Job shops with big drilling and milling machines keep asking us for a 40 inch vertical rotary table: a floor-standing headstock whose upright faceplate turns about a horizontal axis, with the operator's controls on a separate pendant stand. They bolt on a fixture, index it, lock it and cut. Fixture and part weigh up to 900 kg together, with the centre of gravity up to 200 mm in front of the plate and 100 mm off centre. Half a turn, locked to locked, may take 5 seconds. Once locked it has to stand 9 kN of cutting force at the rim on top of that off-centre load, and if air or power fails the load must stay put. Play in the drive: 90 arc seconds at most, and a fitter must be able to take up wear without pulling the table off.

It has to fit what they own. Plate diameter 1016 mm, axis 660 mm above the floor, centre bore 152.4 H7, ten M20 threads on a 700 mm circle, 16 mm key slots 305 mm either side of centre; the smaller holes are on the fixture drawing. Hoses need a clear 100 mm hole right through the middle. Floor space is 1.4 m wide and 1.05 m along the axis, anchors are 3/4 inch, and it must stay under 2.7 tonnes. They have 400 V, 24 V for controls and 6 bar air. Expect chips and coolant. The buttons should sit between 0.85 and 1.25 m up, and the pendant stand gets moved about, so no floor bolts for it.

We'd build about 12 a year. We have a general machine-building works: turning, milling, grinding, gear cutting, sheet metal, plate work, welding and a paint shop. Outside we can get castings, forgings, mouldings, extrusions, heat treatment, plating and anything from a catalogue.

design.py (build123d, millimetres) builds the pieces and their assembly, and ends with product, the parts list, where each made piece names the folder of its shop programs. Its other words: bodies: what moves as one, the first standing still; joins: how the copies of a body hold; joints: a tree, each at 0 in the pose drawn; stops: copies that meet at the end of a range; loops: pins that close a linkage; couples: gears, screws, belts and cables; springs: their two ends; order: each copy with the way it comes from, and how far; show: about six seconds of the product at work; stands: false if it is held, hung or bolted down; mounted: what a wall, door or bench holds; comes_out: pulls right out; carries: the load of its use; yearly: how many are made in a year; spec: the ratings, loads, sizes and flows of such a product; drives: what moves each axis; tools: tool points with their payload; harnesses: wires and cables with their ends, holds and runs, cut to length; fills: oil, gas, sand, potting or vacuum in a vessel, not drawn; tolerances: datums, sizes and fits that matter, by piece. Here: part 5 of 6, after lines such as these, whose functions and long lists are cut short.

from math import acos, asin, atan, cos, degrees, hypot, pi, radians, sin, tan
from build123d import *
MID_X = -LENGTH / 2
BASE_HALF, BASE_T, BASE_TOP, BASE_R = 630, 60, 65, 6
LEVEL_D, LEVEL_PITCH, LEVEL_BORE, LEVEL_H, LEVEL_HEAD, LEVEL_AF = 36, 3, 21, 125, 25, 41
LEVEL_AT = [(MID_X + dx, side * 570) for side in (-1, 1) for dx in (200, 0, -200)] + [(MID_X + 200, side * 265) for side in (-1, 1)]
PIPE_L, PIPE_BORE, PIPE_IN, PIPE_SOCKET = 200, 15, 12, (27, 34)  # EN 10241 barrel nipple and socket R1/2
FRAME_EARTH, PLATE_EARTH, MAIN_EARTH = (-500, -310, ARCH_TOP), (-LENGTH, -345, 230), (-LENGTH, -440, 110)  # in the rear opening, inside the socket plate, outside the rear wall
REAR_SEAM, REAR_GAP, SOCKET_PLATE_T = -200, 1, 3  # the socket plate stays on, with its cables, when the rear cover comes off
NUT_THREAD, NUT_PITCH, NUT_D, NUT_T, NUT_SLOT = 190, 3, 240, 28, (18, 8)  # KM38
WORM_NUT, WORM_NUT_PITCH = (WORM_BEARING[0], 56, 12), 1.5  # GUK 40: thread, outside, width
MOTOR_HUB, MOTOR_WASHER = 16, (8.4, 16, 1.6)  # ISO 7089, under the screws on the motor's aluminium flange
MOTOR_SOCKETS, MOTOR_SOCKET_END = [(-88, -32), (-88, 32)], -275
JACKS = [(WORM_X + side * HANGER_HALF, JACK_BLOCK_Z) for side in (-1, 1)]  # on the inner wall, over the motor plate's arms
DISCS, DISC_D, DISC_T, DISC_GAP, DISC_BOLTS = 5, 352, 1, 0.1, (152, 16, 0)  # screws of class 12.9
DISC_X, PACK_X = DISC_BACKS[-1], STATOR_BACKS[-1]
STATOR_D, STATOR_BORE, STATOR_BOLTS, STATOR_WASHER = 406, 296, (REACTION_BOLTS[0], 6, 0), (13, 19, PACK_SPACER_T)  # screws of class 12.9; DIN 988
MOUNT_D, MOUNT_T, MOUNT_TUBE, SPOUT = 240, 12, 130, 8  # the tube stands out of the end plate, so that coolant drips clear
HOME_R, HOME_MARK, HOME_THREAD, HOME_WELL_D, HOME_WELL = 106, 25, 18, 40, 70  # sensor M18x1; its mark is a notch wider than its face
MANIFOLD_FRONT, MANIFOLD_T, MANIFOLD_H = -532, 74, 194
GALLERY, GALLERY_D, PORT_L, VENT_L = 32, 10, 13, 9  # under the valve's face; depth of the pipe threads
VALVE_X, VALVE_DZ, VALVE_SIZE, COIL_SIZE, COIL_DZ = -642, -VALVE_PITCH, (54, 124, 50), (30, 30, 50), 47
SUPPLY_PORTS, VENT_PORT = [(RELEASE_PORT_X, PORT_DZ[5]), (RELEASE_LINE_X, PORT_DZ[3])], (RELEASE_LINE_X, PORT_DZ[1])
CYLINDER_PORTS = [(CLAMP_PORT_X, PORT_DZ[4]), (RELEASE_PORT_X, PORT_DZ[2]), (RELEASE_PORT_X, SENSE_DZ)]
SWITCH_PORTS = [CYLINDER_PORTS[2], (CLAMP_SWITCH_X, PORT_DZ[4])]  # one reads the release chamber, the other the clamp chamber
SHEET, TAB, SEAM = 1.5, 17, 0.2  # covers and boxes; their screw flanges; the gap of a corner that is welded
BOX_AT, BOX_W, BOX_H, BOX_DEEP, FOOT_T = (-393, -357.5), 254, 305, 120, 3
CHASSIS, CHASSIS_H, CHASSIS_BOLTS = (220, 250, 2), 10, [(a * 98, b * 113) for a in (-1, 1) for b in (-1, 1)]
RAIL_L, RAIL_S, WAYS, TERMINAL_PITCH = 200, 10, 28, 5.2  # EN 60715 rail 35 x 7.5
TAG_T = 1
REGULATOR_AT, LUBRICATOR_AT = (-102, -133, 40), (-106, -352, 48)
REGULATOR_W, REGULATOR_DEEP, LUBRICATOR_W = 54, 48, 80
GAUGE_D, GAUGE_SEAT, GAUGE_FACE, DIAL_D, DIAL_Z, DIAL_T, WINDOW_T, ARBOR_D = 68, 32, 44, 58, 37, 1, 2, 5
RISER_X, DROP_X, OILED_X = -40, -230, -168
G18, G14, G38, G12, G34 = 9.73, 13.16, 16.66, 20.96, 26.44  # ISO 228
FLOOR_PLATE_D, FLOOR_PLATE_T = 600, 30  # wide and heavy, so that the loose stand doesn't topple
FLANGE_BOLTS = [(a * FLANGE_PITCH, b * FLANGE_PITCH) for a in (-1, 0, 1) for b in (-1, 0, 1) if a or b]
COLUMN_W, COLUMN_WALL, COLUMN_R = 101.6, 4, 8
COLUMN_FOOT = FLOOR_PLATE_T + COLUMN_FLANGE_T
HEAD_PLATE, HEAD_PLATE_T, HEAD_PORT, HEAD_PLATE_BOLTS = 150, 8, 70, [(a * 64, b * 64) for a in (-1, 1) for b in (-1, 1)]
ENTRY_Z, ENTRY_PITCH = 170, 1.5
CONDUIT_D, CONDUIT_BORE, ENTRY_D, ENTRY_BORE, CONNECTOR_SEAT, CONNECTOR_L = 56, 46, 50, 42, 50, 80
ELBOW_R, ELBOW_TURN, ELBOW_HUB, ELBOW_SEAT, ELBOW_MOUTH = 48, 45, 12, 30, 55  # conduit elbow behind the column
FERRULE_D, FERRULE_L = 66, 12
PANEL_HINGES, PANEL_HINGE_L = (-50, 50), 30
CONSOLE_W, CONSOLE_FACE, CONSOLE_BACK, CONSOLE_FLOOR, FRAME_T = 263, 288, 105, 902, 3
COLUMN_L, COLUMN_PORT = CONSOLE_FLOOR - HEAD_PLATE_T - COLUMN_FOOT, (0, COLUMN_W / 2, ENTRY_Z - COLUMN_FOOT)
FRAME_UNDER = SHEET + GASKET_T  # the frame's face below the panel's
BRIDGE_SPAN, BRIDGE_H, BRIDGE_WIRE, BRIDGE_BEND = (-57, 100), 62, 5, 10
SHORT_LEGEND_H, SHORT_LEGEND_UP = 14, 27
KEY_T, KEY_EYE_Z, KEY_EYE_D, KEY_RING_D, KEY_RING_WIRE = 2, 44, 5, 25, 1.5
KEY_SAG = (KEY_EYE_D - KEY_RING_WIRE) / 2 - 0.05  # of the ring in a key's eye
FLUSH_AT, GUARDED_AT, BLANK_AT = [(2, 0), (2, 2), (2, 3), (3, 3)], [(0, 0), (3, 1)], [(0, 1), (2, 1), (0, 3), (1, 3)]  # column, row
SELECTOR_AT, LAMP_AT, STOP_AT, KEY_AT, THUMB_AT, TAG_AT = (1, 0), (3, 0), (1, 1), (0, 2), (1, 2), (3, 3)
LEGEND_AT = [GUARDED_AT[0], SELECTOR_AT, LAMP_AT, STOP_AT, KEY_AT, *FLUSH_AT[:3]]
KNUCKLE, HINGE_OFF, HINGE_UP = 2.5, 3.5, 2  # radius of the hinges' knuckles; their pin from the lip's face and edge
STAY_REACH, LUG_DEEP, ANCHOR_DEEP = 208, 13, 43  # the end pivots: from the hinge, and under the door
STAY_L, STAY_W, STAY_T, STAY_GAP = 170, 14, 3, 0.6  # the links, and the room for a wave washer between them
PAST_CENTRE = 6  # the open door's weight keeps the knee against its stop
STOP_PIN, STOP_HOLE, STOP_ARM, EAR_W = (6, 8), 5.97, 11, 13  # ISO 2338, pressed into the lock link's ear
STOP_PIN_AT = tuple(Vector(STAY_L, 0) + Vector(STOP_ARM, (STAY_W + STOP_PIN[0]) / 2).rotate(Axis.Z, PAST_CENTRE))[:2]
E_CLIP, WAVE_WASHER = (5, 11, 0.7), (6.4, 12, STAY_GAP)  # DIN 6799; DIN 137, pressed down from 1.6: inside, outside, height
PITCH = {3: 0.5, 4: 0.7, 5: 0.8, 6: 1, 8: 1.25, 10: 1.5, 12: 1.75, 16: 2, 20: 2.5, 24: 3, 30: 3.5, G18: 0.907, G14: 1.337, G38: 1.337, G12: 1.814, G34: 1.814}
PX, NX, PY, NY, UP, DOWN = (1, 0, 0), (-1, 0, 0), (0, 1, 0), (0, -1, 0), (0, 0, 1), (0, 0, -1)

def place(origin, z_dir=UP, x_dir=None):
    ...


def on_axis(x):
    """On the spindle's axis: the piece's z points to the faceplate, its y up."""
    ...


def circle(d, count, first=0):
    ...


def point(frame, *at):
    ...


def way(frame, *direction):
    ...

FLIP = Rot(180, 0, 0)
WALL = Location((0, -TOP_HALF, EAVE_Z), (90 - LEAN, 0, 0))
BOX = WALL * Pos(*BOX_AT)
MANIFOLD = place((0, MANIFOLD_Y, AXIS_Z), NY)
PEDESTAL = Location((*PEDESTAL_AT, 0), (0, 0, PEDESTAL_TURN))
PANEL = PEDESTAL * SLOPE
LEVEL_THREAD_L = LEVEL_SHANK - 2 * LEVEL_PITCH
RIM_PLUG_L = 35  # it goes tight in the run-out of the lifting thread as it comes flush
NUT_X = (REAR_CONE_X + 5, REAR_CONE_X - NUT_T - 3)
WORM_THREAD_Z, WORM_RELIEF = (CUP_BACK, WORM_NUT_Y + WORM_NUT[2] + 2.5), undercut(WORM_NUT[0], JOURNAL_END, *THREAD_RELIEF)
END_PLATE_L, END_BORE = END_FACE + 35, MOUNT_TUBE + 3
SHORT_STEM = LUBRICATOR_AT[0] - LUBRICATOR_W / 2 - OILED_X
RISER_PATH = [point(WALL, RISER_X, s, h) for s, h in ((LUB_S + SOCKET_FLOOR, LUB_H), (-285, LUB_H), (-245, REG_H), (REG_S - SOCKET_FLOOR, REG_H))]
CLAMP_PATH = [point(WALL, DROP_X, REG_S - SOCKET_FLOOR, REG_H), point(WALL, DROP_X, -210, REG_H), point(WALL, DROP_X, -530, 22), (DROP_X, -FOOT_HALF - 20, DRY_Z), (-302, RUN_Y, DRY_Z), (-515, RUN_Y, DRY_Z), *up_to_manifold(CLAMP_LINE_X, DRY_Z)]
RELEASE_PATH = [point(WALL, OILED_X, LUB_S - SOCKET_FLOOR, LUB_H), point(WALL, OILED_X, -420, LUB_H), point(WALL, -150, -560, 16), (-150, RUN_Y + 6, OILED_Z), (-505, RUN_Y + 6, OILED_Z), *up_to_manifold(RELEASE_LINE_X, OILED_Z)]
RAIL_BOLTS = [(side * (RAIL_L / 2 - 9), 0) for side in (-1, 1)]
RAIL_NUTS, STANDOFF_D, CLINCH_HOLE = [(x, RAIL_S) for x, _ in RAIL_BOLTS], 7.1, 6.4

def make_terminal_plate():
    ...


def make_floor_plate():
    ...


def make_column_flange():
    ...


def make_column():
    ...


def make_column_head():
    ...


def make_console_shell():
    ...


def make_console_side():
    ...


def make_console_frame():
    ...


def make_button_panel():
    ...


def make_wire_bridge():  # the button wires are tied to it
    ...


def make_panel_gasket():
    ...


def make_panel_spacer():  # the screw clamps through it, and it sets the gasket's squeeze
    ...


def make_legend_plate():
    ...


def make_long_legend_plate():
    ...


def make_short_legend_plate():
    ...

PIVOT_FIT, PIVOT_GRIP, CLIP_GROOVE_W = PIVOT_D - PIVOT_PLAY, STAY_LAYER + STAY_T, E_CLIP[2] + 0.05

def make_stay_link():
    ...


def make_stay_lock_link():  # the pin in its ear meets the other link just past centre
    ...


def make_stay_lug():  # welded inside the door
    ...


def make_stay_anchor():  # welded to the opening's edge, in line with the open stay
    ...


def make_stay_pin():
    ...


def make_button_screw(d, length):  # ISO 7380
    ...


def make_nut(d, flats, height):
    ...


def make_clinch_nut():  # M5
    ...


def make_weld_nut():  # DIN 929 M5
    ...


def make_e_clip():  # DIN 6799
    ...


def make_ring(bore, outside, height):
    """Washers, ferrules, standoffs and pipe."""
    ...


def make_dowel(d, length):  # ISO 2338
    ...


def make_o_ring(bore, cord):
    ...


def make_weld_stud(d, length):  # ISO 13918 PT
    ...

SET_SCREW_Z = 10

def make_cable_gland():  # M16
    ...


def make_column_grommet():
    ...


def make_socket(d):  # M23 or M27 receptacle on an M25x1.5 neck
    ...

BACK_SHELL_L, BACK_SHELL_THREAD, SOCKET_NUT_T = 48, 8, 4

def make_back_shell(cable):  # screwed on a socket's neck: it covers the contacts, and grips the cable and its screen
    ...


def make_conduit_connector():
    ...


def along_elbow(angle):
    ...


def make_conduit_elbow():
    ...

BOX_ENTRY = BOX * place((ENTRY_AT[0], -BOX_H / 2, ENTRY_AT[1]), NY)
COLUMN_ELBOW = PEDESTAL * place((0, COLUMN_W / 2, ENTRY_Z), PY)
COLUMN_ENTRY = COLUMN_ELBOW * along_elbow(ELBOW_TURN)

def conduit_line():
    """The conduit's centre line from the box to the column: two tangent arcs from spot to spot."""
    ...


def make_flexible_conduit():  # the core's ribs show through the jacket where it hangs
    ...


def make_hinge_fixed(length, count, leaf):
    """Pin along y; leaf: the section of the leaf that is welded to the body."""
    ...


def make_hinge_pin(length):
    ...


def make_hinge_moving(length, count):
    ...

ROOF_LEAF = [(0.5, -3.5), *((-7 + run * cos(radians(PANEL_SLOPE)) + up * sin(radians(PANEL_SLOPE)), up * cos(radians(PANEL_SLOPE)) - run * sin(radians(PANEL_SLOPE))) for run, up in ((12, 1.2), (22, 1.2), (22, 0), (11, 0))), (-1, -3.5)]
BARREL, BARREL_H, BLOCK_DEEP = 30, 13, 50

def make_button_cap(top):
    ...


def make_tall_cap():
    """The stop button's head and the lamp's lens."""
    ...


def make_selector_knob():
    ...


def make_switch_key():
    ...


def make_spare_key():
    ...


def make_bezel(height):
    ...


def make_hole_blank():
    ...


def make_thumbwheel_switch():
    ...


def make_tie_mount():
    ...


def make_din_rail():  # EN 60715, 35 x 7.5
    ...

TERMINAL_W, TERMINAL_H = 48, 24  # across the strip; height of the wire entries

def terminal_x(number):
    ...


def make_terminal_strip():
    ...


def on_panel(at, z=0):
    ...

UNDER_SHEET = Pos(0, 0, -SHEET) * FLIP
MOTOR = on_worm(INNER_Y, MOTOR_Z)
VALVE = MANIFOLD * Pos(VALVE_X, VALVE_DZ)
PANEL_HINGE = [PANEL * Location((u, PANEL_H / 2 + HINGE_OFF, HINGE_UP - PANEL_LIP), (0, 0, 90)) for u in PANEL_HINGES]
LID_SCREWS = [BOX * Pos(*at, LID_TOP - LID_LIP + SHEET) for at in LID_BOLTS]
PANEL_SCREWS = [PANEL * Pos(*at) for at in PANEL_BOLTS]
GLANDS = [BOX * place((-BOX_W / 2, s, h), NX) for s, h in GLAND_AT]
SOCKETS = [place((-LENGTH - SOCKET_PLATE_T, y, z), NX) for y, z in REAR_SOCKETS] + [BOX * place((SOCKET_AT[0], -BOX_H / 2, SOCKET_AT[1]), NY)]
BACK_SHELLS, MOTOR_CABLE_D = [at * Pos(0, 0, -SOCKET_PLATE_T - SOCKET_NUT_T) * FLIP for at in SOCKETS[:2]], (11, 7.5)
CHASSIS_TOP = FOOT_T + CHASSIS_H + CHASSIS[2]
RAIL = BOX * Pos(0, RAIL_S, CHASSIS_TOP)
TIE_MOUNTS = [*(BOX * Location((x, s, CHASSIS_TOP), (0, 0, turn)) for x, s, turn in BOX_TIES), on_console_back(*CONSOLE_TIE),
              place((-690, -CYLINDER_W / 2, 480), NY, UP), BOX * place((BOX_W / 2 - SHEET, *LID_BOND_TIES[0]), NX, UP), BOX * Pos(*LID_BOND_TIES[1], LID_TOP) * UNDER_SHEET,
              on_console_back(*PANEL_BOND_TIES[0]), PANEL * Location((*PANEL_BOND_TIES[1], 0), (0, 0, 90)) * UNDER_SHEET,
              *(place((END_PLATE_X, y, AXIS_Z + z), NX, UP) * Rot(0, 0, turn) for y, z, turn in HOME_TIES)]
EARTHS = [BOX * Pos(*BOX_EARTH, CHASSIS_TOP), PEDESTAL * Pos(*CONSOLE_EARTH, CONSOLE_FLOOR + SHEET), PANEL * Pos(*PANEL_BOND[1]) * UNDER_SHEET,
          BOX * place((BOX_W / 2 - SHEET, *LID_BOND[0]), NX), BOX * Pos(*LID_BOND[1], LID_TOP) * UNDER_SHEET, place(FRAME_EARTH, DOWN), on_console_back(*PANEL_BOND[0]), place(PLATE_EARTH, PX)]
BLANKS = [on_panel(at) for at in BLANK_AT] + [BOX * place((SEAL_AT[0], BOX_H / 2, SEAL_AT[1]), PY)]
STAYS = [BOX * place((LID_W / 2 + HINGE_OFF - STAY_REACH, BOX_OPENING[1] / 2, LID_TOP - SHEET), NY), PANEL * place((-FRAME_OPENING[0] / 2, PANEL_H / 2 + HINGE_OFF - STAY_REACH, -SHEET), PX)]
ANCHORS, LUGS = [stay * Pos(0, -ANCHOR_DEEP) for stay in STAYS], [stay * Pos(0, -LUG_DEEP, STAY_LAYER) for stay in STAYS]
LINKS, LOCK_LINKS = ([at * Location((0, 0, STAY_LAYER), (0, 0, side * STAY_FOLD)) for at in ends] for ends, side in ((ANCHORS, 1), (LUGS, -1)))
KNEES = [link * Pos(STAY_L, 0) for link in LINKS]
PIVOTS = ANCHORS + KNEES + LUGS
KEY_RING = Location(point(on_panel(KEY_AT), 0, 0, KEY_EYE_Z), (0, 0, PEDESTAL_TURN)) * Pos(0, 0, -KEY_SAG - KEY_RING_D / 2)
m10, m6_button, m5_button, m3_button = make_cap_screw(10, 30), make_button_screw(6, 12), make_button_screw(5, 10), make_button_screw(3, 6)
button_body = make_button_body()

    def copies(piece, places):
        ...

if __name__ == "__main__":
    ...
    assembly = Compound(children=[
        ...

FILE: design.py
        *copies(make_button_screw(5, 8), LID_SCREWS),  # Lid screw
        *copies(make_ring(5, STANDOFF_D, CHASSIS_H), [BOX * Pos(*at, FOOT_T) for at in CHASSIS_BOLTS]),  # Standoff
        BOX * Pos(0, 0, FOOT_T + CHASSIS_H) * make_terminal_plate(),  # Terminal plate-1
        *copies(m5_button, [BOX * Pos(*at, CHASSIS_TOP) for at in CHASSIS_BOLTS]),  # Terminal plate screw
        *copies(make_button_screw(5, 6), [RAIL * Pos(*at, 1) for at in RAIL_BOLTS]),  # Rail screw
        *copies(make_clinch_nut(), [BOX * Pos(*at, FOOT_T + CHASSIS_H) * FLIP for at in RAIL_NUTS]),  # Rail nut
        RAIL * make_din_rail(),  # DIN rail-1
        RAIL * make_terminal_strip(),  # Terminal strip-1
        *copies(make_tie_mount(), TIE_MOUNTS),  # Tie mount
        *copies(make_weld_stud(5, 12), EARTHS),  # Earth stud
        *copies(make_nut(5, 8, 4.7), [at * Pos(0, 0, 1) for at in EARTHS]),  # Earth nut
        place(MAIN_EARTH, NX) * make_weld_stud(8, 20),  # Main earth stud-1
        place(MAIN_EARTH, NX) * make_ring(*MOTOR_WASHER),  # Main earth washer-1
        place(MAIN_EARTH, NX) * Pos(0, 0, MOTOR_WASHER[2]) * make_nut(8, 13, 6.8),  # Main earth nut-1
        *copies(make_cable_gland(), GLANDS),  # Cable gland
        *copies(make_nut(16, 20, 4), [at * UNDER_SHEET for at in GLANDS]),  # Gland nut
        SOCKETS[0] * make_socket(23),  # Power socket-1
        SOCKETS[1] * make_socket(23),  # Encoder socket-1
        SOCKETS[2] * make_socket(27),  # Control socket-1
        BACK_SHELLS[0] * make_back_shell(MOTOR_CABLE_D[0]),  # Power back shell-1
        BACK_SHELLS[1] * make_back_shell(MOTOR_CABLE_D[1]),  # Encoder back shell-1
        *copies(make_nut(25, 30, SOCKET_NUT_T), [at * Pos(0, 0, -SOCKET_PLATE_T) * FLIP for at in SOCKETS[:2]] + [SOCKETS[2] * UNDER_SHEET]),  # Socket nut
        BOX_ENTRY * make_conduit_connector(),  # Conduit connector-1
        COLUMN_ELBOW * make_conduit_elbow(),  # Conduit elbow-1
        COLUMN_ENTRY * Pos(0, 0, ELBOW_MOUTH) * make_ring(CONDUIT_D, FERRULE_D, FERRULE_L),  # Conduit ferrule-1
        BOX_ENTRY * UNDER_SHEET * make_nut(ENTRY_D, 57, 5),  # Conduit nut-1
        Location() * make_flexible_conduit(),  # Flexible conduit-1

        PEDESTAL * make_floor_plate(),  # Floor plate-1
        PEDESTAL * Pos(0, 0, FLOOR_PLATE_T) * make_column_flange(),  # Column flange-1
        *copies(m6_button, [PEDESTAL * Pos(*at, COLUMN_FOOT) for at in FLANGE_BOLTS]),  # Column screw
        PEDESTAL * Pos(0, 0, COLUMN_FOOT) * make_column(),  # Column-1
        PEDESTAL * Pos(0, 0, CONSOLE_FLOOR) * make_column_head(),  # Column head-1
        PEDESTAL * make_console_shell(),  # Console shell-1
        *copies(make_console_side(), [PEDESTAL * place((side * (CONSOLE_W - SHEET) / 2, 0, 0), PX) for side in (-1, 1)]),  # Console side
        PANEL * Pos(0, 0, -FRAME_UNDER) * make_console_frame(),  # Console frame-1
        *copies(make_weld_nut(), [at * Pos(0, 0, -FRAME_UNDER - FRAME_T) * FLIP for at in PANEL_SCREWS]),  # Panel nut
        *copies(make_button_screw(6, 8), [PEDESTAL * Pos(*at, CONSOLE_FLOOR + SHEET) for at in HEAD_PLATE_BOLTS]),  # Console screw
        PEDESTAL * Pos(0, 0, CONSOLE_FLOOR) * make_column_grommet(),  # Column grommet-1
        PANEL * Pos(0, 0, -SHEET) * make_wire_bridge(),  # Wire bridge-1
        PANEL * FLIP * make_button_panel(),  # Button panel-1
        PANEL * Pos(0, 0, -SHEET) * make_panel_gasket(),  # Panel gasket-1
        *copies(make_hinge_fixed(PANEL_HINGE_L, 3, ROOF_LEAF), PANEL_HINGE),  # Panel hinge fixed leaf
        *copies(make_hinge_moving(PANEL_HINGE_L, 3), PANEL_HINGE),  # Panel hinge moving leaf
        *copies(make_hinge_pin(PANEL_HINGE_L), PANEL_HINGE),  # Panel hinge pin
        *copies(make_button_screw(5, 12), PANEL_SCREWS),  # Panel screw
        *copies(make_panel_spacer(), [at * UNDER_SHEET for at in PANEL_SCREWS]),  # Panel spacer
        *copies(make_legend_plate(), [on_panel(at) for at in LEGEND_AT]),  # Legend plate
        on_panel(TAG_AT) * make_long_legend_plate(),  # Long legend plate-1
        on_panel(THUMB_AT) * Pos(0, SHORT_LEGEND_UP) * make_short_legend_plate(),  # Short legend plate-1
        *copies(button_body, [on_panel(at) for at in FLUSH_AT]),  # Push button body
        *copies(make_button_cap(15), [on_panel(at) for at in FLUSH_AT]),  # Push button cap
        on_panel(GUARDED_AT[0]) * button_body,  # Reset button body-1
        on_panel(GUARDED_AT[0]) * make_button_cap(28),  # Reset button cap-1
        on_panel(GUARDED_AT[1]) * button_body,  # Start button body-1
        on_panel(GUARDED_AT[1]) * make_button_cap(22),  # Start button cap-1
        on_panel(STOP_AT) * button_body,  # Stop button body-1
        on_panel(STOP_AT) * make_tall_cap(),  # Stop button cap-1
        on_panel(SELECTOR_AT) * button_body,  # Selector body-1
        on_panel(SELECTOR_AT) * make_selector_knob(),  # Selector knob-1
        on_panel(KEY_AT) * button_body,  # Key switch body-1
        on_panel(KEY_AT) * make_switch_key(),  # Key switch barrel-1
        KEY_RING * Rot(90, 0, 0) * make_o_ring(KEY_RING_D - KEY_RING_WIRE, KEY_RING_WIRE),  # Key ring-1
        KEY_RING * Pos(0, 0, -KEY_RING_D / 2 - KEY_SAG - KEY_EYE_Z) * make_spare_key(),  # Spare key-1
        on_panel(LAMP_AT) * button_body,  # Pilot lamp body-1
        on_panel(LAMP_AT) * make_tall_cap(),  # Pilot lamp lens-1
        *copies(make_bezel(13), [on_panel(at, TAG_T) for at in (*FLUSH_AT, STOP_AT, SELECTOR_AT, KEY_AT, LAMP_AT)]),  # Bezel
        *copies(make_bezel(28), [on_panel(GUARDED_AT[0], TAG_T), on_panel(GUARDED_AT[1])]),  # Guard bezel
        on_panel(THUMB_AT) * make_thumbwheel_switch(),  # Thumbwheel switch-1
        *copies(make_hole_blank(), BLANKS),  # Hole blank
        *copies(make_nut(BARREL, 36, 5), [at * UNDER_SHEET for at in BLANKS]),  # Blank nut

        *copies(make_stay_anchor(), ANCHORS),  # Stay anchor
        *copies(make_stay_lug(), LUGS),  # Stay lug
        *copies(make_stay_link(), LINKS),  # Stay link
        *copies(make_stay_lock_link(), LOCK_LINKS),  # Stay lock link
        *copies(make_dowel(*STOP_PIN), [at * Pos(*STOP_PIN_AT, STAY_T - STOP_PIN[1]) for at in LOCK_LINKS]),  # Stay stop pin
        *copies(make_stay_pin(), [at * Pos(0, 0, PIVOT_GRIP) for at in PIVOTS]),  # Stay pin
        *copies(make_ring(*WAVE_WASHER), [at * Pos(0, 0, STAY_T) for at in PIVOTS]),  # Stay washer
        *copies(make_e_clip(), [at * Pos(0, 0, -E_CLIP[2]) * Rot(0, 0, 90) for at in PIVOTS]),  # Stay clip
    ])

# ================================================================ product
BLUE, STEEL, S355, DC01, ALUMINIUM = "#47728f paint", "mild steel S235", "structural steel S355", "steel DC01", "aluminium 5052-H32"


def each(piece, last, first=1):
    return [f"{piece}-{k}" for k in range(first, last + 1)]


def one(*pieces):
    return [f"{piece}-1" for piece in pieces]


def made(material, finish, *pieces, **more):
    return {piece: {"folder": piece.lower().replace(" ", "_"), "material": material, "finish": finish, **more} for piece in pieces}


def stock(name, *pieces, **more):
    return {piece: {"bought": name, **more} for piece in pieces}


def unit(piece, name, finish, grams, *threads, material="steel"):
    return {piece: {"bought": name, "finish": finish, "material": material, "grams": grams, **({"threads": list(threads)} if threads else {})}}


def thread(male, d, pitch, start, end):
    start, end = ((0, 0, at) if not isinstance(at, tuple) else at for at in (start, end))
    return {"male": male, "d": d, "pitch": pitch, "from": start, "to": end}


def stud_thread(d, length):
    return thread(True, d, PITCH[d], 0, -length)


def fitting(piece, name, stem):
    return unit(piece, f"{name}, 14 mm tube x G3/8, cutting ring", BLUE, 110 + stem, thread(True, G38, PITCH[G38], (stem, 0, 0), (stem + 10, 0, 0)))


def back_shell(piece, cable):
    return unit(piece, f"sealed EMC back shell M25x1.5 with clamp for {cable} mm cable", "chrome", 85, thread(False, 25, 1.5, 0, BACK_SHELL_THREAD), material="zinc")


def port_threads(width):
    return [thread(False, G38, PITCH[G38], (side * width / 2, 0, 0), (side * (width / 2 - 13), 0, 0)) for side in (-1, 1)]


def device(body, operator, name, finish):
    return {**unit(body, name, "black plastic", 90, thread(True, BARREL, 1.5, 0, BARREL_H), material="PA6"), **unit(operator, name, finish, 10, material="PA6")}


def seat(d, z, size, position=0.05, ra=1.6, off=0):
    return {"at": (off + d / 2, 0, z), "size": size, "position": position, "ra": ra}


def shoulder(d, z, within):
    return {"at": (d / 2, 0, z), "place": within}


def toleranced(piece, face, *features, up=0):
    """face: the (diameter, z) at which the piece seats; its first feature centres it; up: the y of their axis."""
    features = [{**feature, "at": (feature["at"][0], up, feature["at"][2])} for feature in features]
    return {piece: {"general": "ISO 2768-mK", "datums": [(face[0] / 2, up, face[1]), features[0]["at"]], "features": features}}


def put(pieces, side=None, travel=60, **more):
    return {"put": [pieces] if isinstance(pieces, str) else pieces, **({"from": side, "travel": travel} if side else {}), **more}


def group(name, *steps):
    return {"group": name, "steps": list(steps)}


def fit_stay(door):
    """The two links are pinned together on the bench, then to the anchor."""
    k = DOORS[door]
    inward, outward = way(STAYS[k - 1], *UP), way(STAYS[k - 1], *DOWN)
    return [group(f"{door} stay", put(f"Stay lock link-{k}"), put(f"Stay stop pin-{k}", inward, 20), put(f"Stay pin-{k + 2}", inward, 20),
                  *[put(copy, outward, 20) for copy in (f"Stay washer-{k + 2}", f"Stay link-{k}")], put(f"Stay clip-{k + 2}", way(KNEES[k - 1], *NY), 20),
                  put(f"Stay pin-{k}", inward, 20), put(f"Stay washer-{k}", outward, 20)),
            put(f"@{door} stay", path=[way(STAYS[k - 1], 0, 0, 20), way(STAYS[k - 1], 0, 80, 0)]),
            put(f"Stay clip-{k}", path=[way(STAYS[k - 1], *move) for move in ((0, -20, 0), (0, 0, 30), (0, 100, 0))])]


def hook_stay(door):
    """The last pin joins the stay to its door."""
    k = DOORS[door]
    held = dict.fromkeys(DOOR_PIECES[door] + [operator for _, operator in DEVICES if door == "panel"], way(STAYS[k - 1], 0, STAY_REACH, 0))
    return [put(f"Stay {piece}-{k + 4}", way(STAYS[k - 1], *side), 10, aside=held) for piece, side in (("washer", NY), ("pin", UP), ("clip", NY))]


def stack_pack():
    """Discs and plates go on in turn, over guide studs that their screws then replace one by one."""
    count, spacers = STATOR_BOLTS[1], one("Disc shim") + each("Disc spacer", DISCS - 1)
    return [put(layer, NX) for k, spacer in enumerate(spacers, 1) for layer in (spacer, f"Brake disc-{k}", each("Brake plate washer", k * count, (k - 1) * count + 1), f"Brake plate-{k}")]


def fit_jack(k):
    """A belt jack goes in with its screw, through the middle of the far wall's opening."""
    return [group(f"belt jack {k}", put(f"Belt jack block-{k}"), put(f"Belt jack nut-{k}", UP, 20), put(f"Belt jack screw-{k}", UP)),
            put(f"@belt jack {k}", path=[(0, 100, 0), (MID_X - JACKS[k - 1][0], 0, 0), (0, 200, 0)])]


def joined(kind, first, *others):
    return [[other, first, kind] for other in others]


def turning(name, on, moves, frame, axis, **more):
    return {"name": name, "type": "hinge", "on": on, "moves": moves, "at": point(frame, 0, 0, 0), "axis": way(frame, *axis), **more}


def pivot(number):
    return [f"Stay {piece}-{number}" for piece in ("pin", "washer", "clip")]


def air_flow(start, end, **valve):
    return {"of": "air", "bar": 6, "in": start, "out": end, "bore": 5, **valve}


def halfway(corners):
    return tuple((a + b) / 2 for a, b in zip(*corners))


def unscrewed(door):
    return {name: UNSCREWED for name in DOOR_SCREWS if door in name}


def door_swing(lip):
    """How far a door with that lip is open when its stay is locked."""
    lug, anchor = (Vector(STAY_REACH, deep + SHEET + HINGE_UP - lip) for deep in (LUG_DEEP, ANCHOR_DEEP))
    span = 2 * STAY_L * cos(radians(PAST_CENTRE / 2))
    return round(degrees(acos((lug.length**2 + anchor.length**2 - span**2) / (2 * lug.length * anchor.length))) - lug.get_angle(anchor), 2)


MOTOR_NAME = "AC servo motor 130 frame, 400 V 3.1 kW, 15 N m, 2000 rpm, with 20 N m brake, absolute encoder and thermal protector"
VALVE_NAME = "5/2 solenoid valve ISO 5599-1 size 2, dual pressure, piloted from port 3, spring return, 24 V 5 W"
MOTOR_TORQUE, TABLE_TORQUE = 15, 1450  # N m, before and after the 180 : 1 of belt and worm, which pass on 54%
OFF_CENTRE = 100  # how far from the axis the rated load's centre of gravity may lie
LOCKED_SCREW = "button screw ISO 7380 M6x12, precoated with thread lock", "blackened steel", 3, stud_thread(6, 12)
WALL_OUT, WALL_IN, WALL_UP, WALL_DOWN = (way(WALL, *d) for d in (UP, DOWN, PY, NY))
PANEL_OUT, PANEL_IN, RIGHT, LEFT, FORWARD = way(PANEL, *UP), way(PANEL, *DOWN), way(PEDESTAL, *PX), way(PEDESTAL, *NX), way(PEDESTAL, *NY)
BUTTONS = {**{name: (f"Push button cap-{k + 1}", FLUSH_AT[k]) for k, name in enumerate(("home button", "jog forward", "jog reverse", "unclamp button"))},
           "reset button": ("Reset button cap-1", GUARDED_AT[0]), "start button": ("Start button cap-1", GUARDED_AT[1]), "stop button": ("Stop button cap-1", STOP_AT)}
SELECTORS = {"mode selector": ("Selector knob-1", SELECTOR_AT), "key switch": ("Key switch barrel-1", KEY_AT)}
DEVICES = [[cap.replace("cap", "body"), cap] for cap, _ in BUTTONS.values()] + [one("Selector body", "Selector knob"), one("Key switch body", "Key switch barrel"), one("Pilot lamp body", "Pilot lamp lens")]
DOOR_SCREWS = {**{f"lid screw {k + 1}": (f"Lid screw-{k + 1}", at) for k, at in enumerate(LID_SCREWS)}, **{f"panel screw {k + 1}": (f"Panel screw-{k + 1}", at) for k, at in enumerate(PANEL_SCREWS)}}
UNSCREWED = 16 * 360
DOORS = {"lid": 1, "panel": 2}  # the number of each one's stay
DOOR_PIECES = {
    "lid": one("Box lid", "Lid gasket", "Lid hinge moving leaf", "Stay lug") + ["Hasp lug-2", "Earth stud-5", "Earth nut-5", "Tie mount-8"],
    "panel": one("Button panel", "Wire bridge", "Panel gasket", "Long legend plate", "Short legend plate", "Thumbwheel switch", "Pilot lamp lens") + [body for body, _ in DEVICES] + ["Stay lug-2", "Earth stud-3", "Earth nut-3", "Tie mount-10"]
    + each("Panel hinge moving leaf", 2) + each("Panel spacer", 4) + each("Legend plate", 8) + each("Bezel", 8) + each("Guard bezel", 2) + each("Hole blank", 4) + each("Blank nut", 4),
}
GAUGE_NAME, GAUGE_PARTS = "pressure gauge 63 mm, 0 to 10 bar, G1/4 back entry", one("Pressure gauge", "Gauge dial", "Gauge window")
AIR_BRANCH = halfway(RISER_PATH[:2])
AIR_LINES = [[AIR_BRANCH, *map(halfway, runs), point(MANIFOLD, *port, -GALLERY / 2)]  # through the regulator, and through the lubricator, to the valve
             for runs, port in zip(((CLAMP_PATH[:2], CLAMP_PATH[4:6]), (RELEASE_PATH[3:5],)), SUPPLY_PORTS)]
CLAMP_AIR = [air_flow(AIR_LINES[0][-1], point(MANIFOLD, *port, -deep)) for port, deep in ((CYLINDER_PORTS[0], MANIFOLD_T + GALLERY), (SWITCH_PORTS[1], GALLERY))]  # through the valve at rest
HATCH_WAY = (-450, 0, 0)

# Supplies, both from the drive cabinet that stands apart, where a 10 A and a 2 A breaker protect them:
#   400 V 7 A from the servo drive and 24 V 1 A for the brake: power socket, "Motor power" cable, servo motor; its encoder: encoder socket, "Encoder" cable.
#   24 V 1 A control: control socket, "Cabinet link", terminal strip, and from there
#     "Pendant" to the stop button (two channels of the safety relay, which finds a short between them and cuts the drive), the buttons and switches (inputs) and the lamp (output);
#     "Clamp valve" (output, 0.2 A); "Release switch" and "Clamp switch" (inputs, which close at 5 bar in their chambers) and "Home switch" (input); plug-in bridges share +24V and 0V among their terminals.
#   Protective earth, one conductor to a contact: from the power socket to the motor; from the cabinet by a conductor of its own to the main earth stud of the housing, and by "Socket plate bond" to the sockets' shells;
#     from the control socket to the terminal plate and the console; "Lid bond" and "Panel bond" across the hinges.
POWER_CORES = [("U", "brown", 7), ("V", "black", 7), ("PE", "green-yellow", 0), ("BRAKE+", "red 0.75 mm2", 1), ("BRAKE-", "white 0.75 mm2", 1), ("W", "grey", 7)]
ENCODER_CORES = [("ENC +5V", "brown", 0.2), ("ENC 0V", "white", 0.2), *((net, colour, 0.02) for net, colour in
                 (("DATA+", "grey"), ("DATA-", "pink"), ("CLOCK+", "green"), ("CLOCK-", "yellow"), ("TEMP+", "red"), ("TEMP-", "blue")))]
STOP_NETS = ["STOP1 IN", "STOP2 IN", "STOP1 OUT", "STOP2 OUT"]  # neighbours belong to different channels
PENDANT_NETS = ["+24V", "0V", *STOP_NETS, "RESET", "AUTO", "GO HOME", "READY", "START", "ENABLE", "JOG FWD", "JOG REV", "UNCLAMP", "BCD1", "BCD2", "BCD4", "BCD8"]
FIELD_NETS = {"Clamp switch": ["+24V", "CLAMPED"], "Home switch": ["+24V", "0V", "HOME"], "Release switch": ["+24V", "RELEASED"], "Clamp valve": ["VALVE", "0V"]}
TERMINAL_NETS = PENDANT_NETS + [net for nets in FIELD_NETS.values() for net in nets]
LINKED = [k + 1 for k, net in enumerate(TERMINAL_NETS) if net not in TERMINAL_NETS[len(PENDANT_NETS):k]]  # the terminals that no bridge feeds
CONTACTS = {  # copy, place, the nets of its terminals
    "reset": ("Reset button body-1", GUARDED_AT[0], ["+24V", "RESET"]), "mode": ("Selector body-1", SELECTOR_AT, ["+24V", "AUTO"]), "home": ("Push button body-1", FLUSH_AT[0], ["+24V", "GO HOME"]),
    "lamp": ("Pilot lamp body-1", LAMP_AT, ["0V", "READY"]), "start": ("Start button body-1", GUARDED_AT[1], ["+24V", "START"]), "stop": ("Stop button body-1", STOP_AT, STOP_NETS),
    "key": ("Key switch body-1", KEY_AT, ["+24V", "ENABLE"]), "forward": ("Push button body-2", FLUSH_AT[1], ["+24V", "JOG FWD"]), "reverse": ("Push button body-3", FLUSH_AT[2], ["+24V", "JOG REV"]),
    "unclamp": ("Push button body-4", FLUSH_AT[3], ["+24V", "UNCLAMP"]), "station": ("Thumbwheel switch-1", THUMB_AT, ["+24V", "BCD1", "BCD2", "BCD4", "BCD8"]),
}
FED = ["terminals"] + [name for name, (_, _, nets) in CONTACTS.items() if nets[0] == "+24V"]
CONTROL_WIRE, EARTH_WIRE, TRUNK = "AWG22 blue flex", "0.75 mm2 green-yellow flex", -SHEET - BRIDGE_H - 7
BOND_TAIL, BOND_LOOP = 36, 180
BRANCH_L = {"reset": 110, "mode": 65, "home": 65, "lamp": 110, "start": 105, "stop": 45, "key": 105, "forward": 45, "reverse": 70, "unclamp": 115, "station": 45}


def wire_end(copy, by, frame, at, out, row=PX, **more):
    return {"on": copy, "by": by, "at": point(frame, *at), "out": way(frame, *out), "row": way(frame, *row), **more}


def terminals(first, count, side=-1):
    """So many terminals from number first, counted from the front; side -1 is the lower row."""
    return wire_end("Terminal strip-1", "ferrule", RAIL, (-terminal_x(first + (count - 1) / 2), side * TERMINAL_W / 2, TERMINAL_H), (0, side, 0), NX, pitch=TERMINAL_PITCH)


def hold(frame, at, along=PY, **by):
    return {**by, "at": point(frame, *at), "along": way(frame, *along)}


def tie(number, high=10, aside=0):
    return hold(TIE_MOUNTS[number - 1], (aside, 0, high), tie=f"Tie mount-{number}")


def motor_cable(name, socket, number, kind, cores):
    """From the crimp contacts of a socket, through its back shell, to the motor."""
    ends = {"motor": wire_end("Servo motor case-1", "M23", MOTOR, (*MOTOR_SOCKETS[number], MOTOR_SOCKET_END), DOWN, keyed="power and signal inserts differ"),
            "socket": wire_end(f"{socket} socket-1", "M23", BACK_SHELLS[number], (0, 0, BACK_SHELL_L), UP, drawn=f"{socket} back shell-1", keyed="power and signal inserts differ")}
    return {"name": name, "after": "Socket plate screw-1", "ends": ends, "runs": [["motor", 265, "socket"]],
            "cables": [{"kind": kind, "d": MOTOR_CABLE_D[number], "from": "socket", "to": "motor", "cores": [[net, str(k + 1), str(k + 1), colour, amps] for k, (net, colour, amps) in enumerate(cores)]}]}


def field_cable(name, gland, end, inside, *outside, amps=0.02, **holds):
    nets = FIELD_NETS[name]
    first = 1 + len(PENDANT_NETS) + sum(len(FIELD_NETS[other]) for other in list(FIELD_NETS)[:list(FIELD_NETS).index(name)])
    return {"name": name, "after": "Box screw-1", "ends": {"terminals": terminals(first, len(nets)), "device": end},
            "holds": {"gland": hold(GLANDS[gland - 1], (0, 0, 9), UP, by=f"Cable gland-{gland}"), **holds}, "runs": [["terminals", *inside, "gland", *outside, "device"]],
            "cables": [{"kind": f"{len(nets)}x0.5 cable", "d": 5.9, "from": "terminals", "to": "device", "cores": [[net, str(k + 1), str(k + 1), ("brown", "blue", "black")[k], amps] for k, net in enumerate(nets)]}]}


def bond(name, after, **sides):
    """An earth strap across a door's hinge; sides: the number of each one's stud, the way the wire leaves it, and the number of its tie mount."""
    return {"name": name, "after": after, "ends": {side: wire_end(f"Earth stud-{k}", "ring M5", EARTHS[k - 1], (0, 0, 0), out, UP) for side, (k, out, _) in sides.items()},
            "holds": {f"{side} tie": tie(mount, 7) for side, (_, _, mount) in sides.items()},
            "runs": [{"via": ["case", BOND_TAIL, "case tie", BOND_LOOP, "door tie", BOND_TAIL, "door"], "cover": "sleeve"}], "wires": [["PE", "case.1", "door.1", EARTH_WIRE]]}


def through_conduit(count=80):
    """Along the conduit, round its elbow and up the column."""
    line = conduit_line()
    elbow = [point(COLUMN_ELBOW * along_elbow(angle), 0, 0, 0) for angle in (ELBOW_TURN, ELBOW_TURN / 2, 0)]
    return [tuple(line @ (k / count)) for k in range(count + 1)] + elbow + [point(PEDESTAL, 0, y, z) for y, z in ((25, ENTRY_Z + 5), (0, ENTRY_Z + 40), (0, 300), (0, 800))]


HARNESSES = [
    motor_cable("Motor power", "Power", 0, "4x1.5 screened servo cable with brake pair", POWER_CORES),
    motor_cable("Encoder", "Encoder", 1, "8x0.25 screened encoder cable", ENCODER_CORES),
    {"name": "Socket plate bond", "after": "Socket plate screw-1", "runs": [["plate", 145, "housing"]], "wires": [["PE", "plate.1", "housing.1", "1.5 mm2 green-yellow flex"]],
     "ends": {"plate": wire_end("Earth stud-8", "ring M5", EARTHS[7], (0, 0, 0), PY, UP), "housing": wire_end("Earth stud-6", "ring M5", EARTHS[5], (0, 0, 0), PY, UP)}},
    field_cable("Clamp switch", 1, wire_end("Pressure switch-2", "lead", MANIFOLD, (*SWITCH_PORTS[1], 52), UP), (98, "mount", 98), 455, (-585, -440, 490), (-590, -333, 560), (-592, -365, 610), (-595, -430, 630), mount=tie(3, 8.5, 3.2)),
    field_cable("Home switch", 2, wire_end("Home switch-1", "lead", on_axis(DISC_X - MOUNT_T - 62), (0, -HOME_R, 0), DOWN), (90, "mount", 106), 380, (-605, -460, 470), (-610, -320, 475), "tie",
                150, (-742, -245, 485), "rim", 86, "well", 145, (-740, -20, 554), mount=tie(3, 8.5, -3.2), tie=tie(6, 8), rim=tie(11, 8), well=tie(12, 8)),
    field_cable("Release switch", 3, wire_end("Pressure switch-1", "lead", MANIFOLD, (*SWITCH_PORTS[0], 52), UP), (135,), 545, (-575, -430, 505), (-579, -331, 560), (-566, -350, 670), (-605, -435, 725)),
    field_cable("Clamp valve", 4, wire_end("Solenoid valve-1", "lead", VALVE, (0, COIL_DZ, VALVE_SIZE[2] + COIL_SIZE[2]), UP), (130,), 540, (-590, -450, 520), (-584, -346, 565), (-570, -400, 645), (-605, -485, 685), amps=0.2),
    {"name": "Cabinet link", "after": "Box screw-1",
     "ends": {"socket": wire_end("Control socket-1", "solder", SOCKETS[2], (0, 0, -14), DOWN, pins={str(k + 1): point(SOCKETS[2], *at, -14) for k, at in enumerate(circle(17, 16) + circle(11, 9) + circle(4, 3))}),
              "terminals": {**terminals(1, WAYS, 1), "pins": {str(k): terminals(k, 1, 1)["at"] for k in LINKED}}, "earth": wire_end("Earth stud-1", "ring M5", EARTHS[0], (0, 0, 0), PY, UP)},
     "holds": {"fork": hold(BOX, (97, -10, 38)), "tie": tie(2, 11), "upper tie": tie(4, 11)},
     "runs": [["socket", 135, "fork", 65, "tie"], {"via": ["tie", 80, "upper tie", 110, "terminals"], "cover": "ties"}, ["fork", 75, "earth"]],
     "wires": [[TERMINAL_NETS[k - 1], f"socket.{pin}", f"terminals.{k}", CONTROL_WIRE, 0.2] for pin, k in enumerate(LINKED, 1)] + [["PE", "socket.28", "earth.1", EARTH_WIRE]]},
    bond("Lid bond", "Lid hinge pin-1", case=(4, NX, 7), door=(5, NY, 8)),
    bond("Panel bond", "Panel hinge pin-2", case=(7, PY, 9), door=(3, NX, 10)),
    {"name": "Pendant",
     "ends": {"terminals": terminals(1, len(PENDANT_NETS)), "box earth": wire_end("Earth stud-1", "ring M5", EARTHS[0], (0, 0, 0), NY, UP), "console earth": wire_end("Earth stud-2", "ring M5", EARTHS[1], (0, 0, 0), PX, UP),
              **{name: wire_end(copy, "ferrule", on_panel(at), (0, 0, -BLOCK_DEEP), DOWN, pitch=5) for name, (copy, at, _) in CONTACTS.items()}},
     "holds": {"box tie": tie(1), "box fork": hold(BOX, (15, -120, 56)), "console fork": hold(PEDESTAL, (10, 15, CONSOLE_FLOOR + 5), UP), "console tie": tie(5),
               "upper tie": hold(PANEL, (0, 75, TRUNK), tie="Wire bridge-1"), "upper fork": hold(PANEL, (0, 45, TRUNK - 2)), "lower tie": hold(PANEL, (0, -10, TRUNK), tie="Wire bridge-1"), "lower fork": hold(PANEL, (0, -40, TRUNK - 2))},
     "runs": [["terminals", 55, "box tie", 70, "box fork"], ["console fork", 148, "console tie"],
              {"via": ["box fork", 3875, *through_conduit(), "console fork"], "cover": "tape", "dressed": True, "in": "Flexible conduit-1"},
              {"via": ["console tie", 300, point(PEDESTAL, 100, 85, 1100), point(PEDESTAL, 50, 85, 1135), "upper tie"], "cover": "spiral"}, ["upper tie", 32, "upper fork", 60, "lower tie", 32, "lower fork"],
              ["box fork", 80, "box earth"], ["console fork", 110, "console earth"],
              *[["upper fork" if at[1] < 2 else "lower fork", BRANCH_L[name], name] for name, (_, at, _) in CONTACTS.items()]],
     "wires": [["+24V", f"{source}.1", f"{name}.1", CONTROL_WIRE, 0.1] for source, name in zip(FED, FED[1:])]
     + [[net, f"terminals.{PENDANT_NETS.index(net) + 1}", f"{name}.{k + 1}", CONTROL_WIRE, 0.02] for name, (_, _, nets) in CONTACTS.items() for k, net in enumerate(nets) if net != "+24V"]
     + [["PE", "box earth.1", "console earth.1", EARTH_WIRE]]},
]

product = {
    "name": "Vertical rotary table, 40 inch, with pedestal pendant",
    "yearly": 12,
    "pieces": {
        **made(STEEL, BLUE, "Base plate", threads=[thread(False, LEVEL_D, LEVEL_PITCH, (*at, 0), (*at, -BASE_T)) for at in LEVEL_AT]),
        **made(STEEL, BLUE, "Front wall", "Rear wall", "Near side wall", "Far side wall", "Top plate", "Lifting hole floor", "Gusset", "Short gusset", "Near inner wall", "Far inner wall", "Sump floor", "Motor plate",
               "Supply tube", "Riser tube", "Clamp air tube", "Release air tube", "Lid bracket", "Floor plate", "Column flange", "Column head", "Wire bridge"),
        **made(STEEL, BLUE, "Column", threads=[thread(False, ENTRY_D, ENTRY_PITCH, COLUMN_PORT, (0, COLUMN_W / 2 - COLUMN_WALL, ENTRY_Z - COLUMN_FOOT))]),
        **made(S355, BLUE, "Front boss", "Table flange", "Bearing carrier", "Clamp cylinder"), **made(S355, "#66798a paint", "Faceplate"),
        **made(S355, BLUE, "Clamp end plate", threads=[thread(False, HOME_THREAD, 1, (0, -HOME_R, HOME_WELL), (0, -HOME_R, END_PLATE_L))]),
        **made(DC01, BLUE, "Access cover", "Rear cover", "Motor shield", "Belt guard", "Valve cover", "Valve cover side", "Tube clip", "Junction box", "Box rim", "Box foot", "Box lid", "Console shell", "Console side", "Console frame", "Button panel"),

        **made("steel C45", "steel", "Levelling screw", threads=[thread(True, LEVEL_D, LEVEL_PITCH, 0, LEVEL_THREAD_L)]),
        **made("cast iron GJL-300", "cast iron", "Eccentric sleeve"),
        **made("steel C45", "steel", "Blind cap", "Seal cap", "Wheel hub", "Disc mounting ring", "Belt jack block", "Fixture key"),
        **made("alloy steel 42CrMo4", "steel", "Spindle", threads=[thread(True, NUT_THREAD, NUT_PITCH, *NUT_X)]),
        **made("alloy steel 42CrMo4", "steel", "Reaction ring", "Clamp piston"),
        **made("nitriding steel 31CrMoV9", "steel", "Worm", threads=[thread(True, WORM_NUT[0], WORM_NUT_PITCH, *WORM_THREAD_Z)]), **made("case-hardening steel 16MnCr5", "steel", "Centre bush"),
        **made(S355, "steel", "Wheel shim", "Bearing spacer", "Cup spacer"),
        **made(DC01, "steel", "Cap shim", "Grease retainer"), **made("spring steel", "steel", "Disc shim", "Disc spacer"),
        **made("bronze CuSn12", "bronze", "Worm wheel"),
        **made("spring steel", "blackened steel", "Brake disc", "Brake plate", "Clamp spring"),
        **made("aluminium 6061-T6", BLUE, "Valve manifold"),
        **made("galvanised steel DX51D", "zinc steel", "Terminal plate"),
        **made(STEEL, "black paint", "Hasp lug"),
        **made(STEEL, BLUE, "Stay anchor", "Stay lug"), **made(S355, "zinc steel", "Stay link", "Stay lock link"), **made("free-cutting steel 11SMnPb30", "zinc steel", "Stay pin"),
        **made(ALUMINIUM, "aluminium", "Data plate"),
        **made(ALUMINIUM, "white paint", "Label plate", "Legend plate", "Long legend plate", "Short legend plate"),
        **made("foam", "black rubber", "Lid gasket", "Panel gasket"),
        **made(STEEL, BLUE, "Socket plate", "Regulator spacer"), **made("free-cutting steel 11SMnPb30", "zinc steel", "Panel spacer"), **made(S355, "steel", "Cone spacer"),

        **stock("ISO4762 M20x70", "Faceplate screw"), **stock("ISO4762 M16x60", "Flange screw"), **stock("ISO4762 M16x70", "Carrier screw"), **stock("ISO4762 M16x140", "Cylinder screw"),
        **stock("ISO4762 M12x45", "Wheel screw"), **stock("ISO4762 M10x30", "Sleeve screw", "Motor plate screw", "Reaction ring screw"), **stock("ISO4762 M10x45", "End plate screw"),
        **stock("ISO4762 M12x40", "Disc screw"), **stock("ISO4762 M12x35", "Brake plate screw"), **stock("ISO4762 M6x16", "Fixture key screw"),
        **stock("ISO4762 M8x25", "Motor screw"), **stock("ISO4762 M8x70", "Manifold screw"), **stock("ISO4762 M6x25", "Worm cap screw"), **stock("ISO4762 M6x60", "Valve screw"),
        **stock("ISO4762 M6x65", "Regulator screw"), **stock("ISO4762 M6x30", "Jack block screw"), **stock("ISO4017 M8x50", "Belt jack screw"), **stock("ISO4032 M8", "Belt jack nut", "Main earth nut"),
        **stock("ISO7380 M6x12", "Access cover screw", "Rear cover screw", "Socket plate screw", "Box screw", "Column screw", finish=BLUE), **stock("ISO7380 M6x8", "Console screw", finish=BLUE),
        **stock("ISO7380 M5x10", "Guard screw", "Valve cover screw", "Clip screw", "Terminal plate screw"), **stock("ISO7380 M5x8", "Lid screw"), **stock("ISO7380 M5x12", "Panel screw"),
        **stock("ISO7380 M5x6", "Rail screw"), **stock("ISO7380 M3x6", "Data plate screw"), **stock("ISO7380 M3x6", "Label screw", finish="zinc steel"),
        **stock("ISO7089 M10", "Sleeve washer", "Motor plate washer"), **stock("ISO7089 M8", "Motor washer", "Main earth washer"),
        **stock("ISO4035 M36x3", "Levelling nut"), **stock("ISO4032 M5", "Earth nut"), **stock("ISO2338 16x50", "Dowel", "Guide pin"),
        **stock("ISO2338 6x8", "Stay stop pin"), **stock("DIN137 M6", "Stay washer"), **stock("DIN6799 5", "Stay clip"),
        **stock("STANDOFF M5x10", "Standoff"), **stock("CLINCH M5", "Rail nut"), **stock("GLAND M16", "Cable gland"),
        **stock("ORING 108x2.5", "Sleeve O-ring"), **stock("ORING 76x2.5", "Cap O-ring"), **stock("ORING 10x2.5", "Port O-ring"), **stock("ORING 325x5", "Reaction O-ring"),
        **stock("ORING 462x5", "Carrier O-ring"), **stock("ORING 348x5", "Nose O-ring"), **stock("ORING 392x5", "Bore O-ring"), **stock("ORING 292x5", "Inner O-ring"),

        **unit("Front bearing inner ring", "tapered roller bearing 32944, 220 x 300 x 51", "steel", 6600), **unit("Front bearing outer ring", "tapered roller bearing 32944, 220 x 300 x 51", "steel", 3400),
        **unit("Rear bearing inner ring", "tapered roller bearing 32940, 200 x 280 x 51", "steel", 6300), **unit("Rear bearing outer ring", "tapered roller bearing 32940, 200 x 280 x 51", "steel", 3200),
        **unit("Worm bearing inner ring", "tapered roller bearing 32208, 40 x 80 x 24.75", "steel", 360), **unit("Worm bearing outer ring", "tapered roller bearing 32208, 40 x 80 x 24.75", "steel", 170),
        **unit("Tail bearing inner ring", "separable inner ring of cylindrical roller bearing NU307", "steel", 115), **unit("Tail bearing outer ring", "outer ring with rollers of cylindrical roller bearing NU307", "steel", 365),
        **stock("circlip DIN 471 35 x 1.5", "Worm circlip", finish="blackened steel", material="spring steel", grams=4, flexible=True),
        **unit("Brake plate washer", "shim ring DIN 988 13 x 19 x 1.2", "steel", 1.4),
        **unit("Tube lip seal", "shaft seal DIN 3760 130 x 160 x 12", "black rubber", 140, material="rubber NBR"),
        **unit("Front lip seal", "shaft seal DIN 3760 320 x 360 x 20", "black rubber", 800, material="rubber NBR"),
        **unit("Rear lip seal", "shaft seal DIN 3760 180 x 210 x 15", "black rubber", 240, material="rubber NBR"),
        **unit("Worm lip seal", "shaft seal DIN 3760 32 x 47 x 7", "black rubber", 14, material="rubber NBR"),
        **unit("Spindle nut", "lock nut KM38, M190x3", "steel", 3400, thread(False, NUT_THREAD, NUT_PITCH, 0, NUT_T)), **unit("Lock washer", "tab washer MB38", "steel", 270),
        **unit("Worm nut", "self-locking shaft nut GUK M40x1.5", "zinc steel", 85, thread(False, WORM_NUT[0], WORM_NUT_PITCH, 0, WORM_NUT[2])),
        **unit("Wheel key", "parallel key DIN 6885 A 50 x 28 x 80", "steel", 760), **unit("Pulley key", "parallel key DIN 6885 A 8 x 7 x 28", "steel", 12),
        **unit("Servo motor case", MOTOR_NAME, "black paint", 13000, material="aluminium"), **unit("Servo motor shaft", MOTOR_NAME, "steel", 4500),
        **unit("Motor pulley", "timing pulley HTD 24-8M-30, flanged, bore 24", "steel", 750, thread(False, 6, 1, (0, 15.3, SET_SCREW_Z), (0, 26, SET_SCREW_Z))),
        **unit("Worm pulley", "timing pulley HTD 48-8M-30, bore 28", "steel", 2900, thread(False, 6, 1, (0, 17.3, SET_SCREW_Z), (0, 57, SET_SCREW_Z))),
        **unit("Toothed belt", "timing belt HTD 720-8M-30", "black rubber", 130, material="rubber CR"),
        **unit("Shield screw", *LOCKED_SCREW), **unit("Retainer screw", *LOCKED_SCREW),
        **unit("Pulley set screw", "set screw ISO 4026 M6x10, precoated with thread lock", "blackened steel", 2, stud_thread(6, 10)),
        **unit("Filler plug", "collar plug DIN 908 G3/4 with NBR seal", "zinc steel", 80, stud_thread(G34, 16)),
        **unit("Manifold plug", "collar plug DIN 908 G1/8 with NBR seal", "zinc steel", 7, stud_thread(G18, 7)),
        **unit("Rim plug", "set screw ISO 4026 M24x35, precoated with thread lock", "#66798a paint", 97, stud_thread(24, RIM_PLUG_L)),
        **unit("Drain plug", "magnetic drain plug G1/2", "zinc steel", 75, stud_thread(G12, 12)),
        **unit("Oil level pipe", "barrel nipple EN 10241 R1/2 x 200", "zinc steel", 230, thread(True, G12, PITCH[G12], 0, PIPE_IN), thread(True, G12, PITCH[G12], PIPE_L - PIPE_IN, PIPE_L)),
        **unit("Oil level socket", "pipe socket EN 10241 Rp1/2", "zinc steel", 65, thread(False, G12, PITCH[G12], 0, PIPE_SOCKET[1])),
        **unit("Oil sight glass", "oil sight glass G1/2", "brass", 35, stud_thread(G12, 10), material="brass"),
        **unit("Breather", "breather G3/8", "brass", 40, stud_thread(G38, 10), material="brass"),
        **unit("Grease nipple", "grease nipple DIN 71412 M6", "zinc steel", 4, stud_thread(6, 5)),
        **unit("Silencer", "sintered silencer G1/8", "bronze", 9, stud_thread(G18, 7), material="brass"),
        **unit("Home switch", "inductive proximity switch M18x1, 24 V PNP, with cable", "chrome", 60, thread(True, 18, 1, 0, 60), material="brass"),
        **unit("Home switch nut", "lock nut M18x1", "chrome", 8, thread(False, 18, 1, 0, 4), material="brass"),
        **unit("Solenoid valve", VALVE_NAME, "aluminium", 750, material="aluminium"), **unit("Valve gasket", "sub-base gasket ISO 5599-1 size 2", "black rubber", 2, material="rubber NBR"),
        **unit("Pressure switch", "pressure switch G1/4, 1 to 10 bar, 24 V, with cable", "brass", 110, stud_thread(G14, 10), material="brass"),
        **unit("Filter regulator", "filter regulator G3/8, 0.5 to 10 bar", "#33383d paint", 520, *port_threads(REGULATOR_W), thread(False, G14, PITCH[G14], GAUGE_SEAT, GAUGE_SEAT - 13), material="zinc"),
        **unit("Pressure gauge", GAUGE_NAME, "chrome", 145, stud_thread(G14, 10)), **unit("Gauge dial", GAUGE_NAME, "#e4e2d8 paint", 7, material="aluminium"),
        **unit("Gauge window", GAUGE_NAME, "clear", 13, material="glass"),
        **unit("Lubricator head", "air line lubricator G3/8 with bowl guard", BLUE, 600, *port_threads(LUBRICATOR_W), material="zinc"),
        **unit("Lubricator bowl", "air line lubricator G3/8 with bowl guard", "#30231f plastic", 220, material="PA6"),
        **unit("Lubricator dome", "air line lubricator G3/8 with bowl guard", "#d0402c plastic", 12, material="PA6"),
        **fitting("Branch tee", "branch tee", RISER_X - LUBRICATOR_AT[0] - LUBRICATOR_W / 2), **fitting("Elbow", "adjustable elbow", RISER_X - REGULATOR_AT[0] - REGULATOR_W / 2),
        **fitting("Long elbow", "adjustable elbow with extension", REGULATOR_AT[0] - REGULATOR_W / 2 - DROP_X), **fitting("Short elbow", "swivel elbow", SHORT_STEM),
        **unit("Inlet valve body", "lockable venting ball valve G3/8 x 14 mm tube", "brass", 260, thread(False, G38, PITCH[G38], 56, 43), material="brass"),
        **unit("Inlet valve handle", "lockable venting ball valve G3/8 x 14 mm tube", "red paint", 35),
        **unit("Lid hinge fixed leaf", "weld-on continuous hinge 290 long, body leaf", BLUE, 80), **unit("Lid hinge moving leaf", "weld-on continuous hinge 290 long, door leaf", BLUE, 30),
        **unit("Panel hinge fixed leaf", "weld-on hinge 30 long, body leaf", BLUE, 8), **unit("Panel hinge moving leaf", "weld-on hinge 30 long, door leaf", BLUE, 3),
        **unit("Lid hinge pin", "knurled hinge pin 2.5 x 290", "steel", 11), **unit("Panel hinge pin", "knurled hinge pin 2.5 x 30", "steel", 1),
        **unit("DIN rail", "DIN rail 35 x 7.5, 200 long", "zinc steel", 70), **unit("Tie mount", "self-adhesive cable tie mount 19 x 19", "black plastic", 1, material="PA6"),
        **unit("Terminal strip", "28 clip-on terminal blocks 2.5 mm2 with end clamps and two plug-in bridges", "grey plastic", 260, material="PA6"),
        **unit("Panel nut", "hexagon weld nut DIN 929 M5", BLUE, 2, thread(False, 5, PITCH[5], -0.7, 4)),
        **unit("Earth stud", "weld stud ISO 13918 M5x12", "steel", 2, thread(True, 5, 0.8, 0, 12)), **unit("Main earth stud", "weld stud ISO 13918 M8x20", "steel", 8, thread(True, 8, PITCH[8], 0, 20)),
        **unit("Edge grommet", "edge grommet strip for 1.5 sheet, 90 long", "black rubber", 2, material="rubber EPDM"),
        **unit("Column grommet", "open grommet for a 70 hole in a 9.5 wall", "black rubber", 10, material="rubber EPDM"),
        **unit("Gland nut", "lock nut M16x1.5", "chrome", 5, thread(False, 16, 1.5, 0, 4), material="brass"),
        **unit("Power socket", "M23 power socket, 6 poles, crimp contacts, 630 V 28 A", "blackened steel", 70, thread(True, 25, 1.5, 0, -14), material="zinc"),
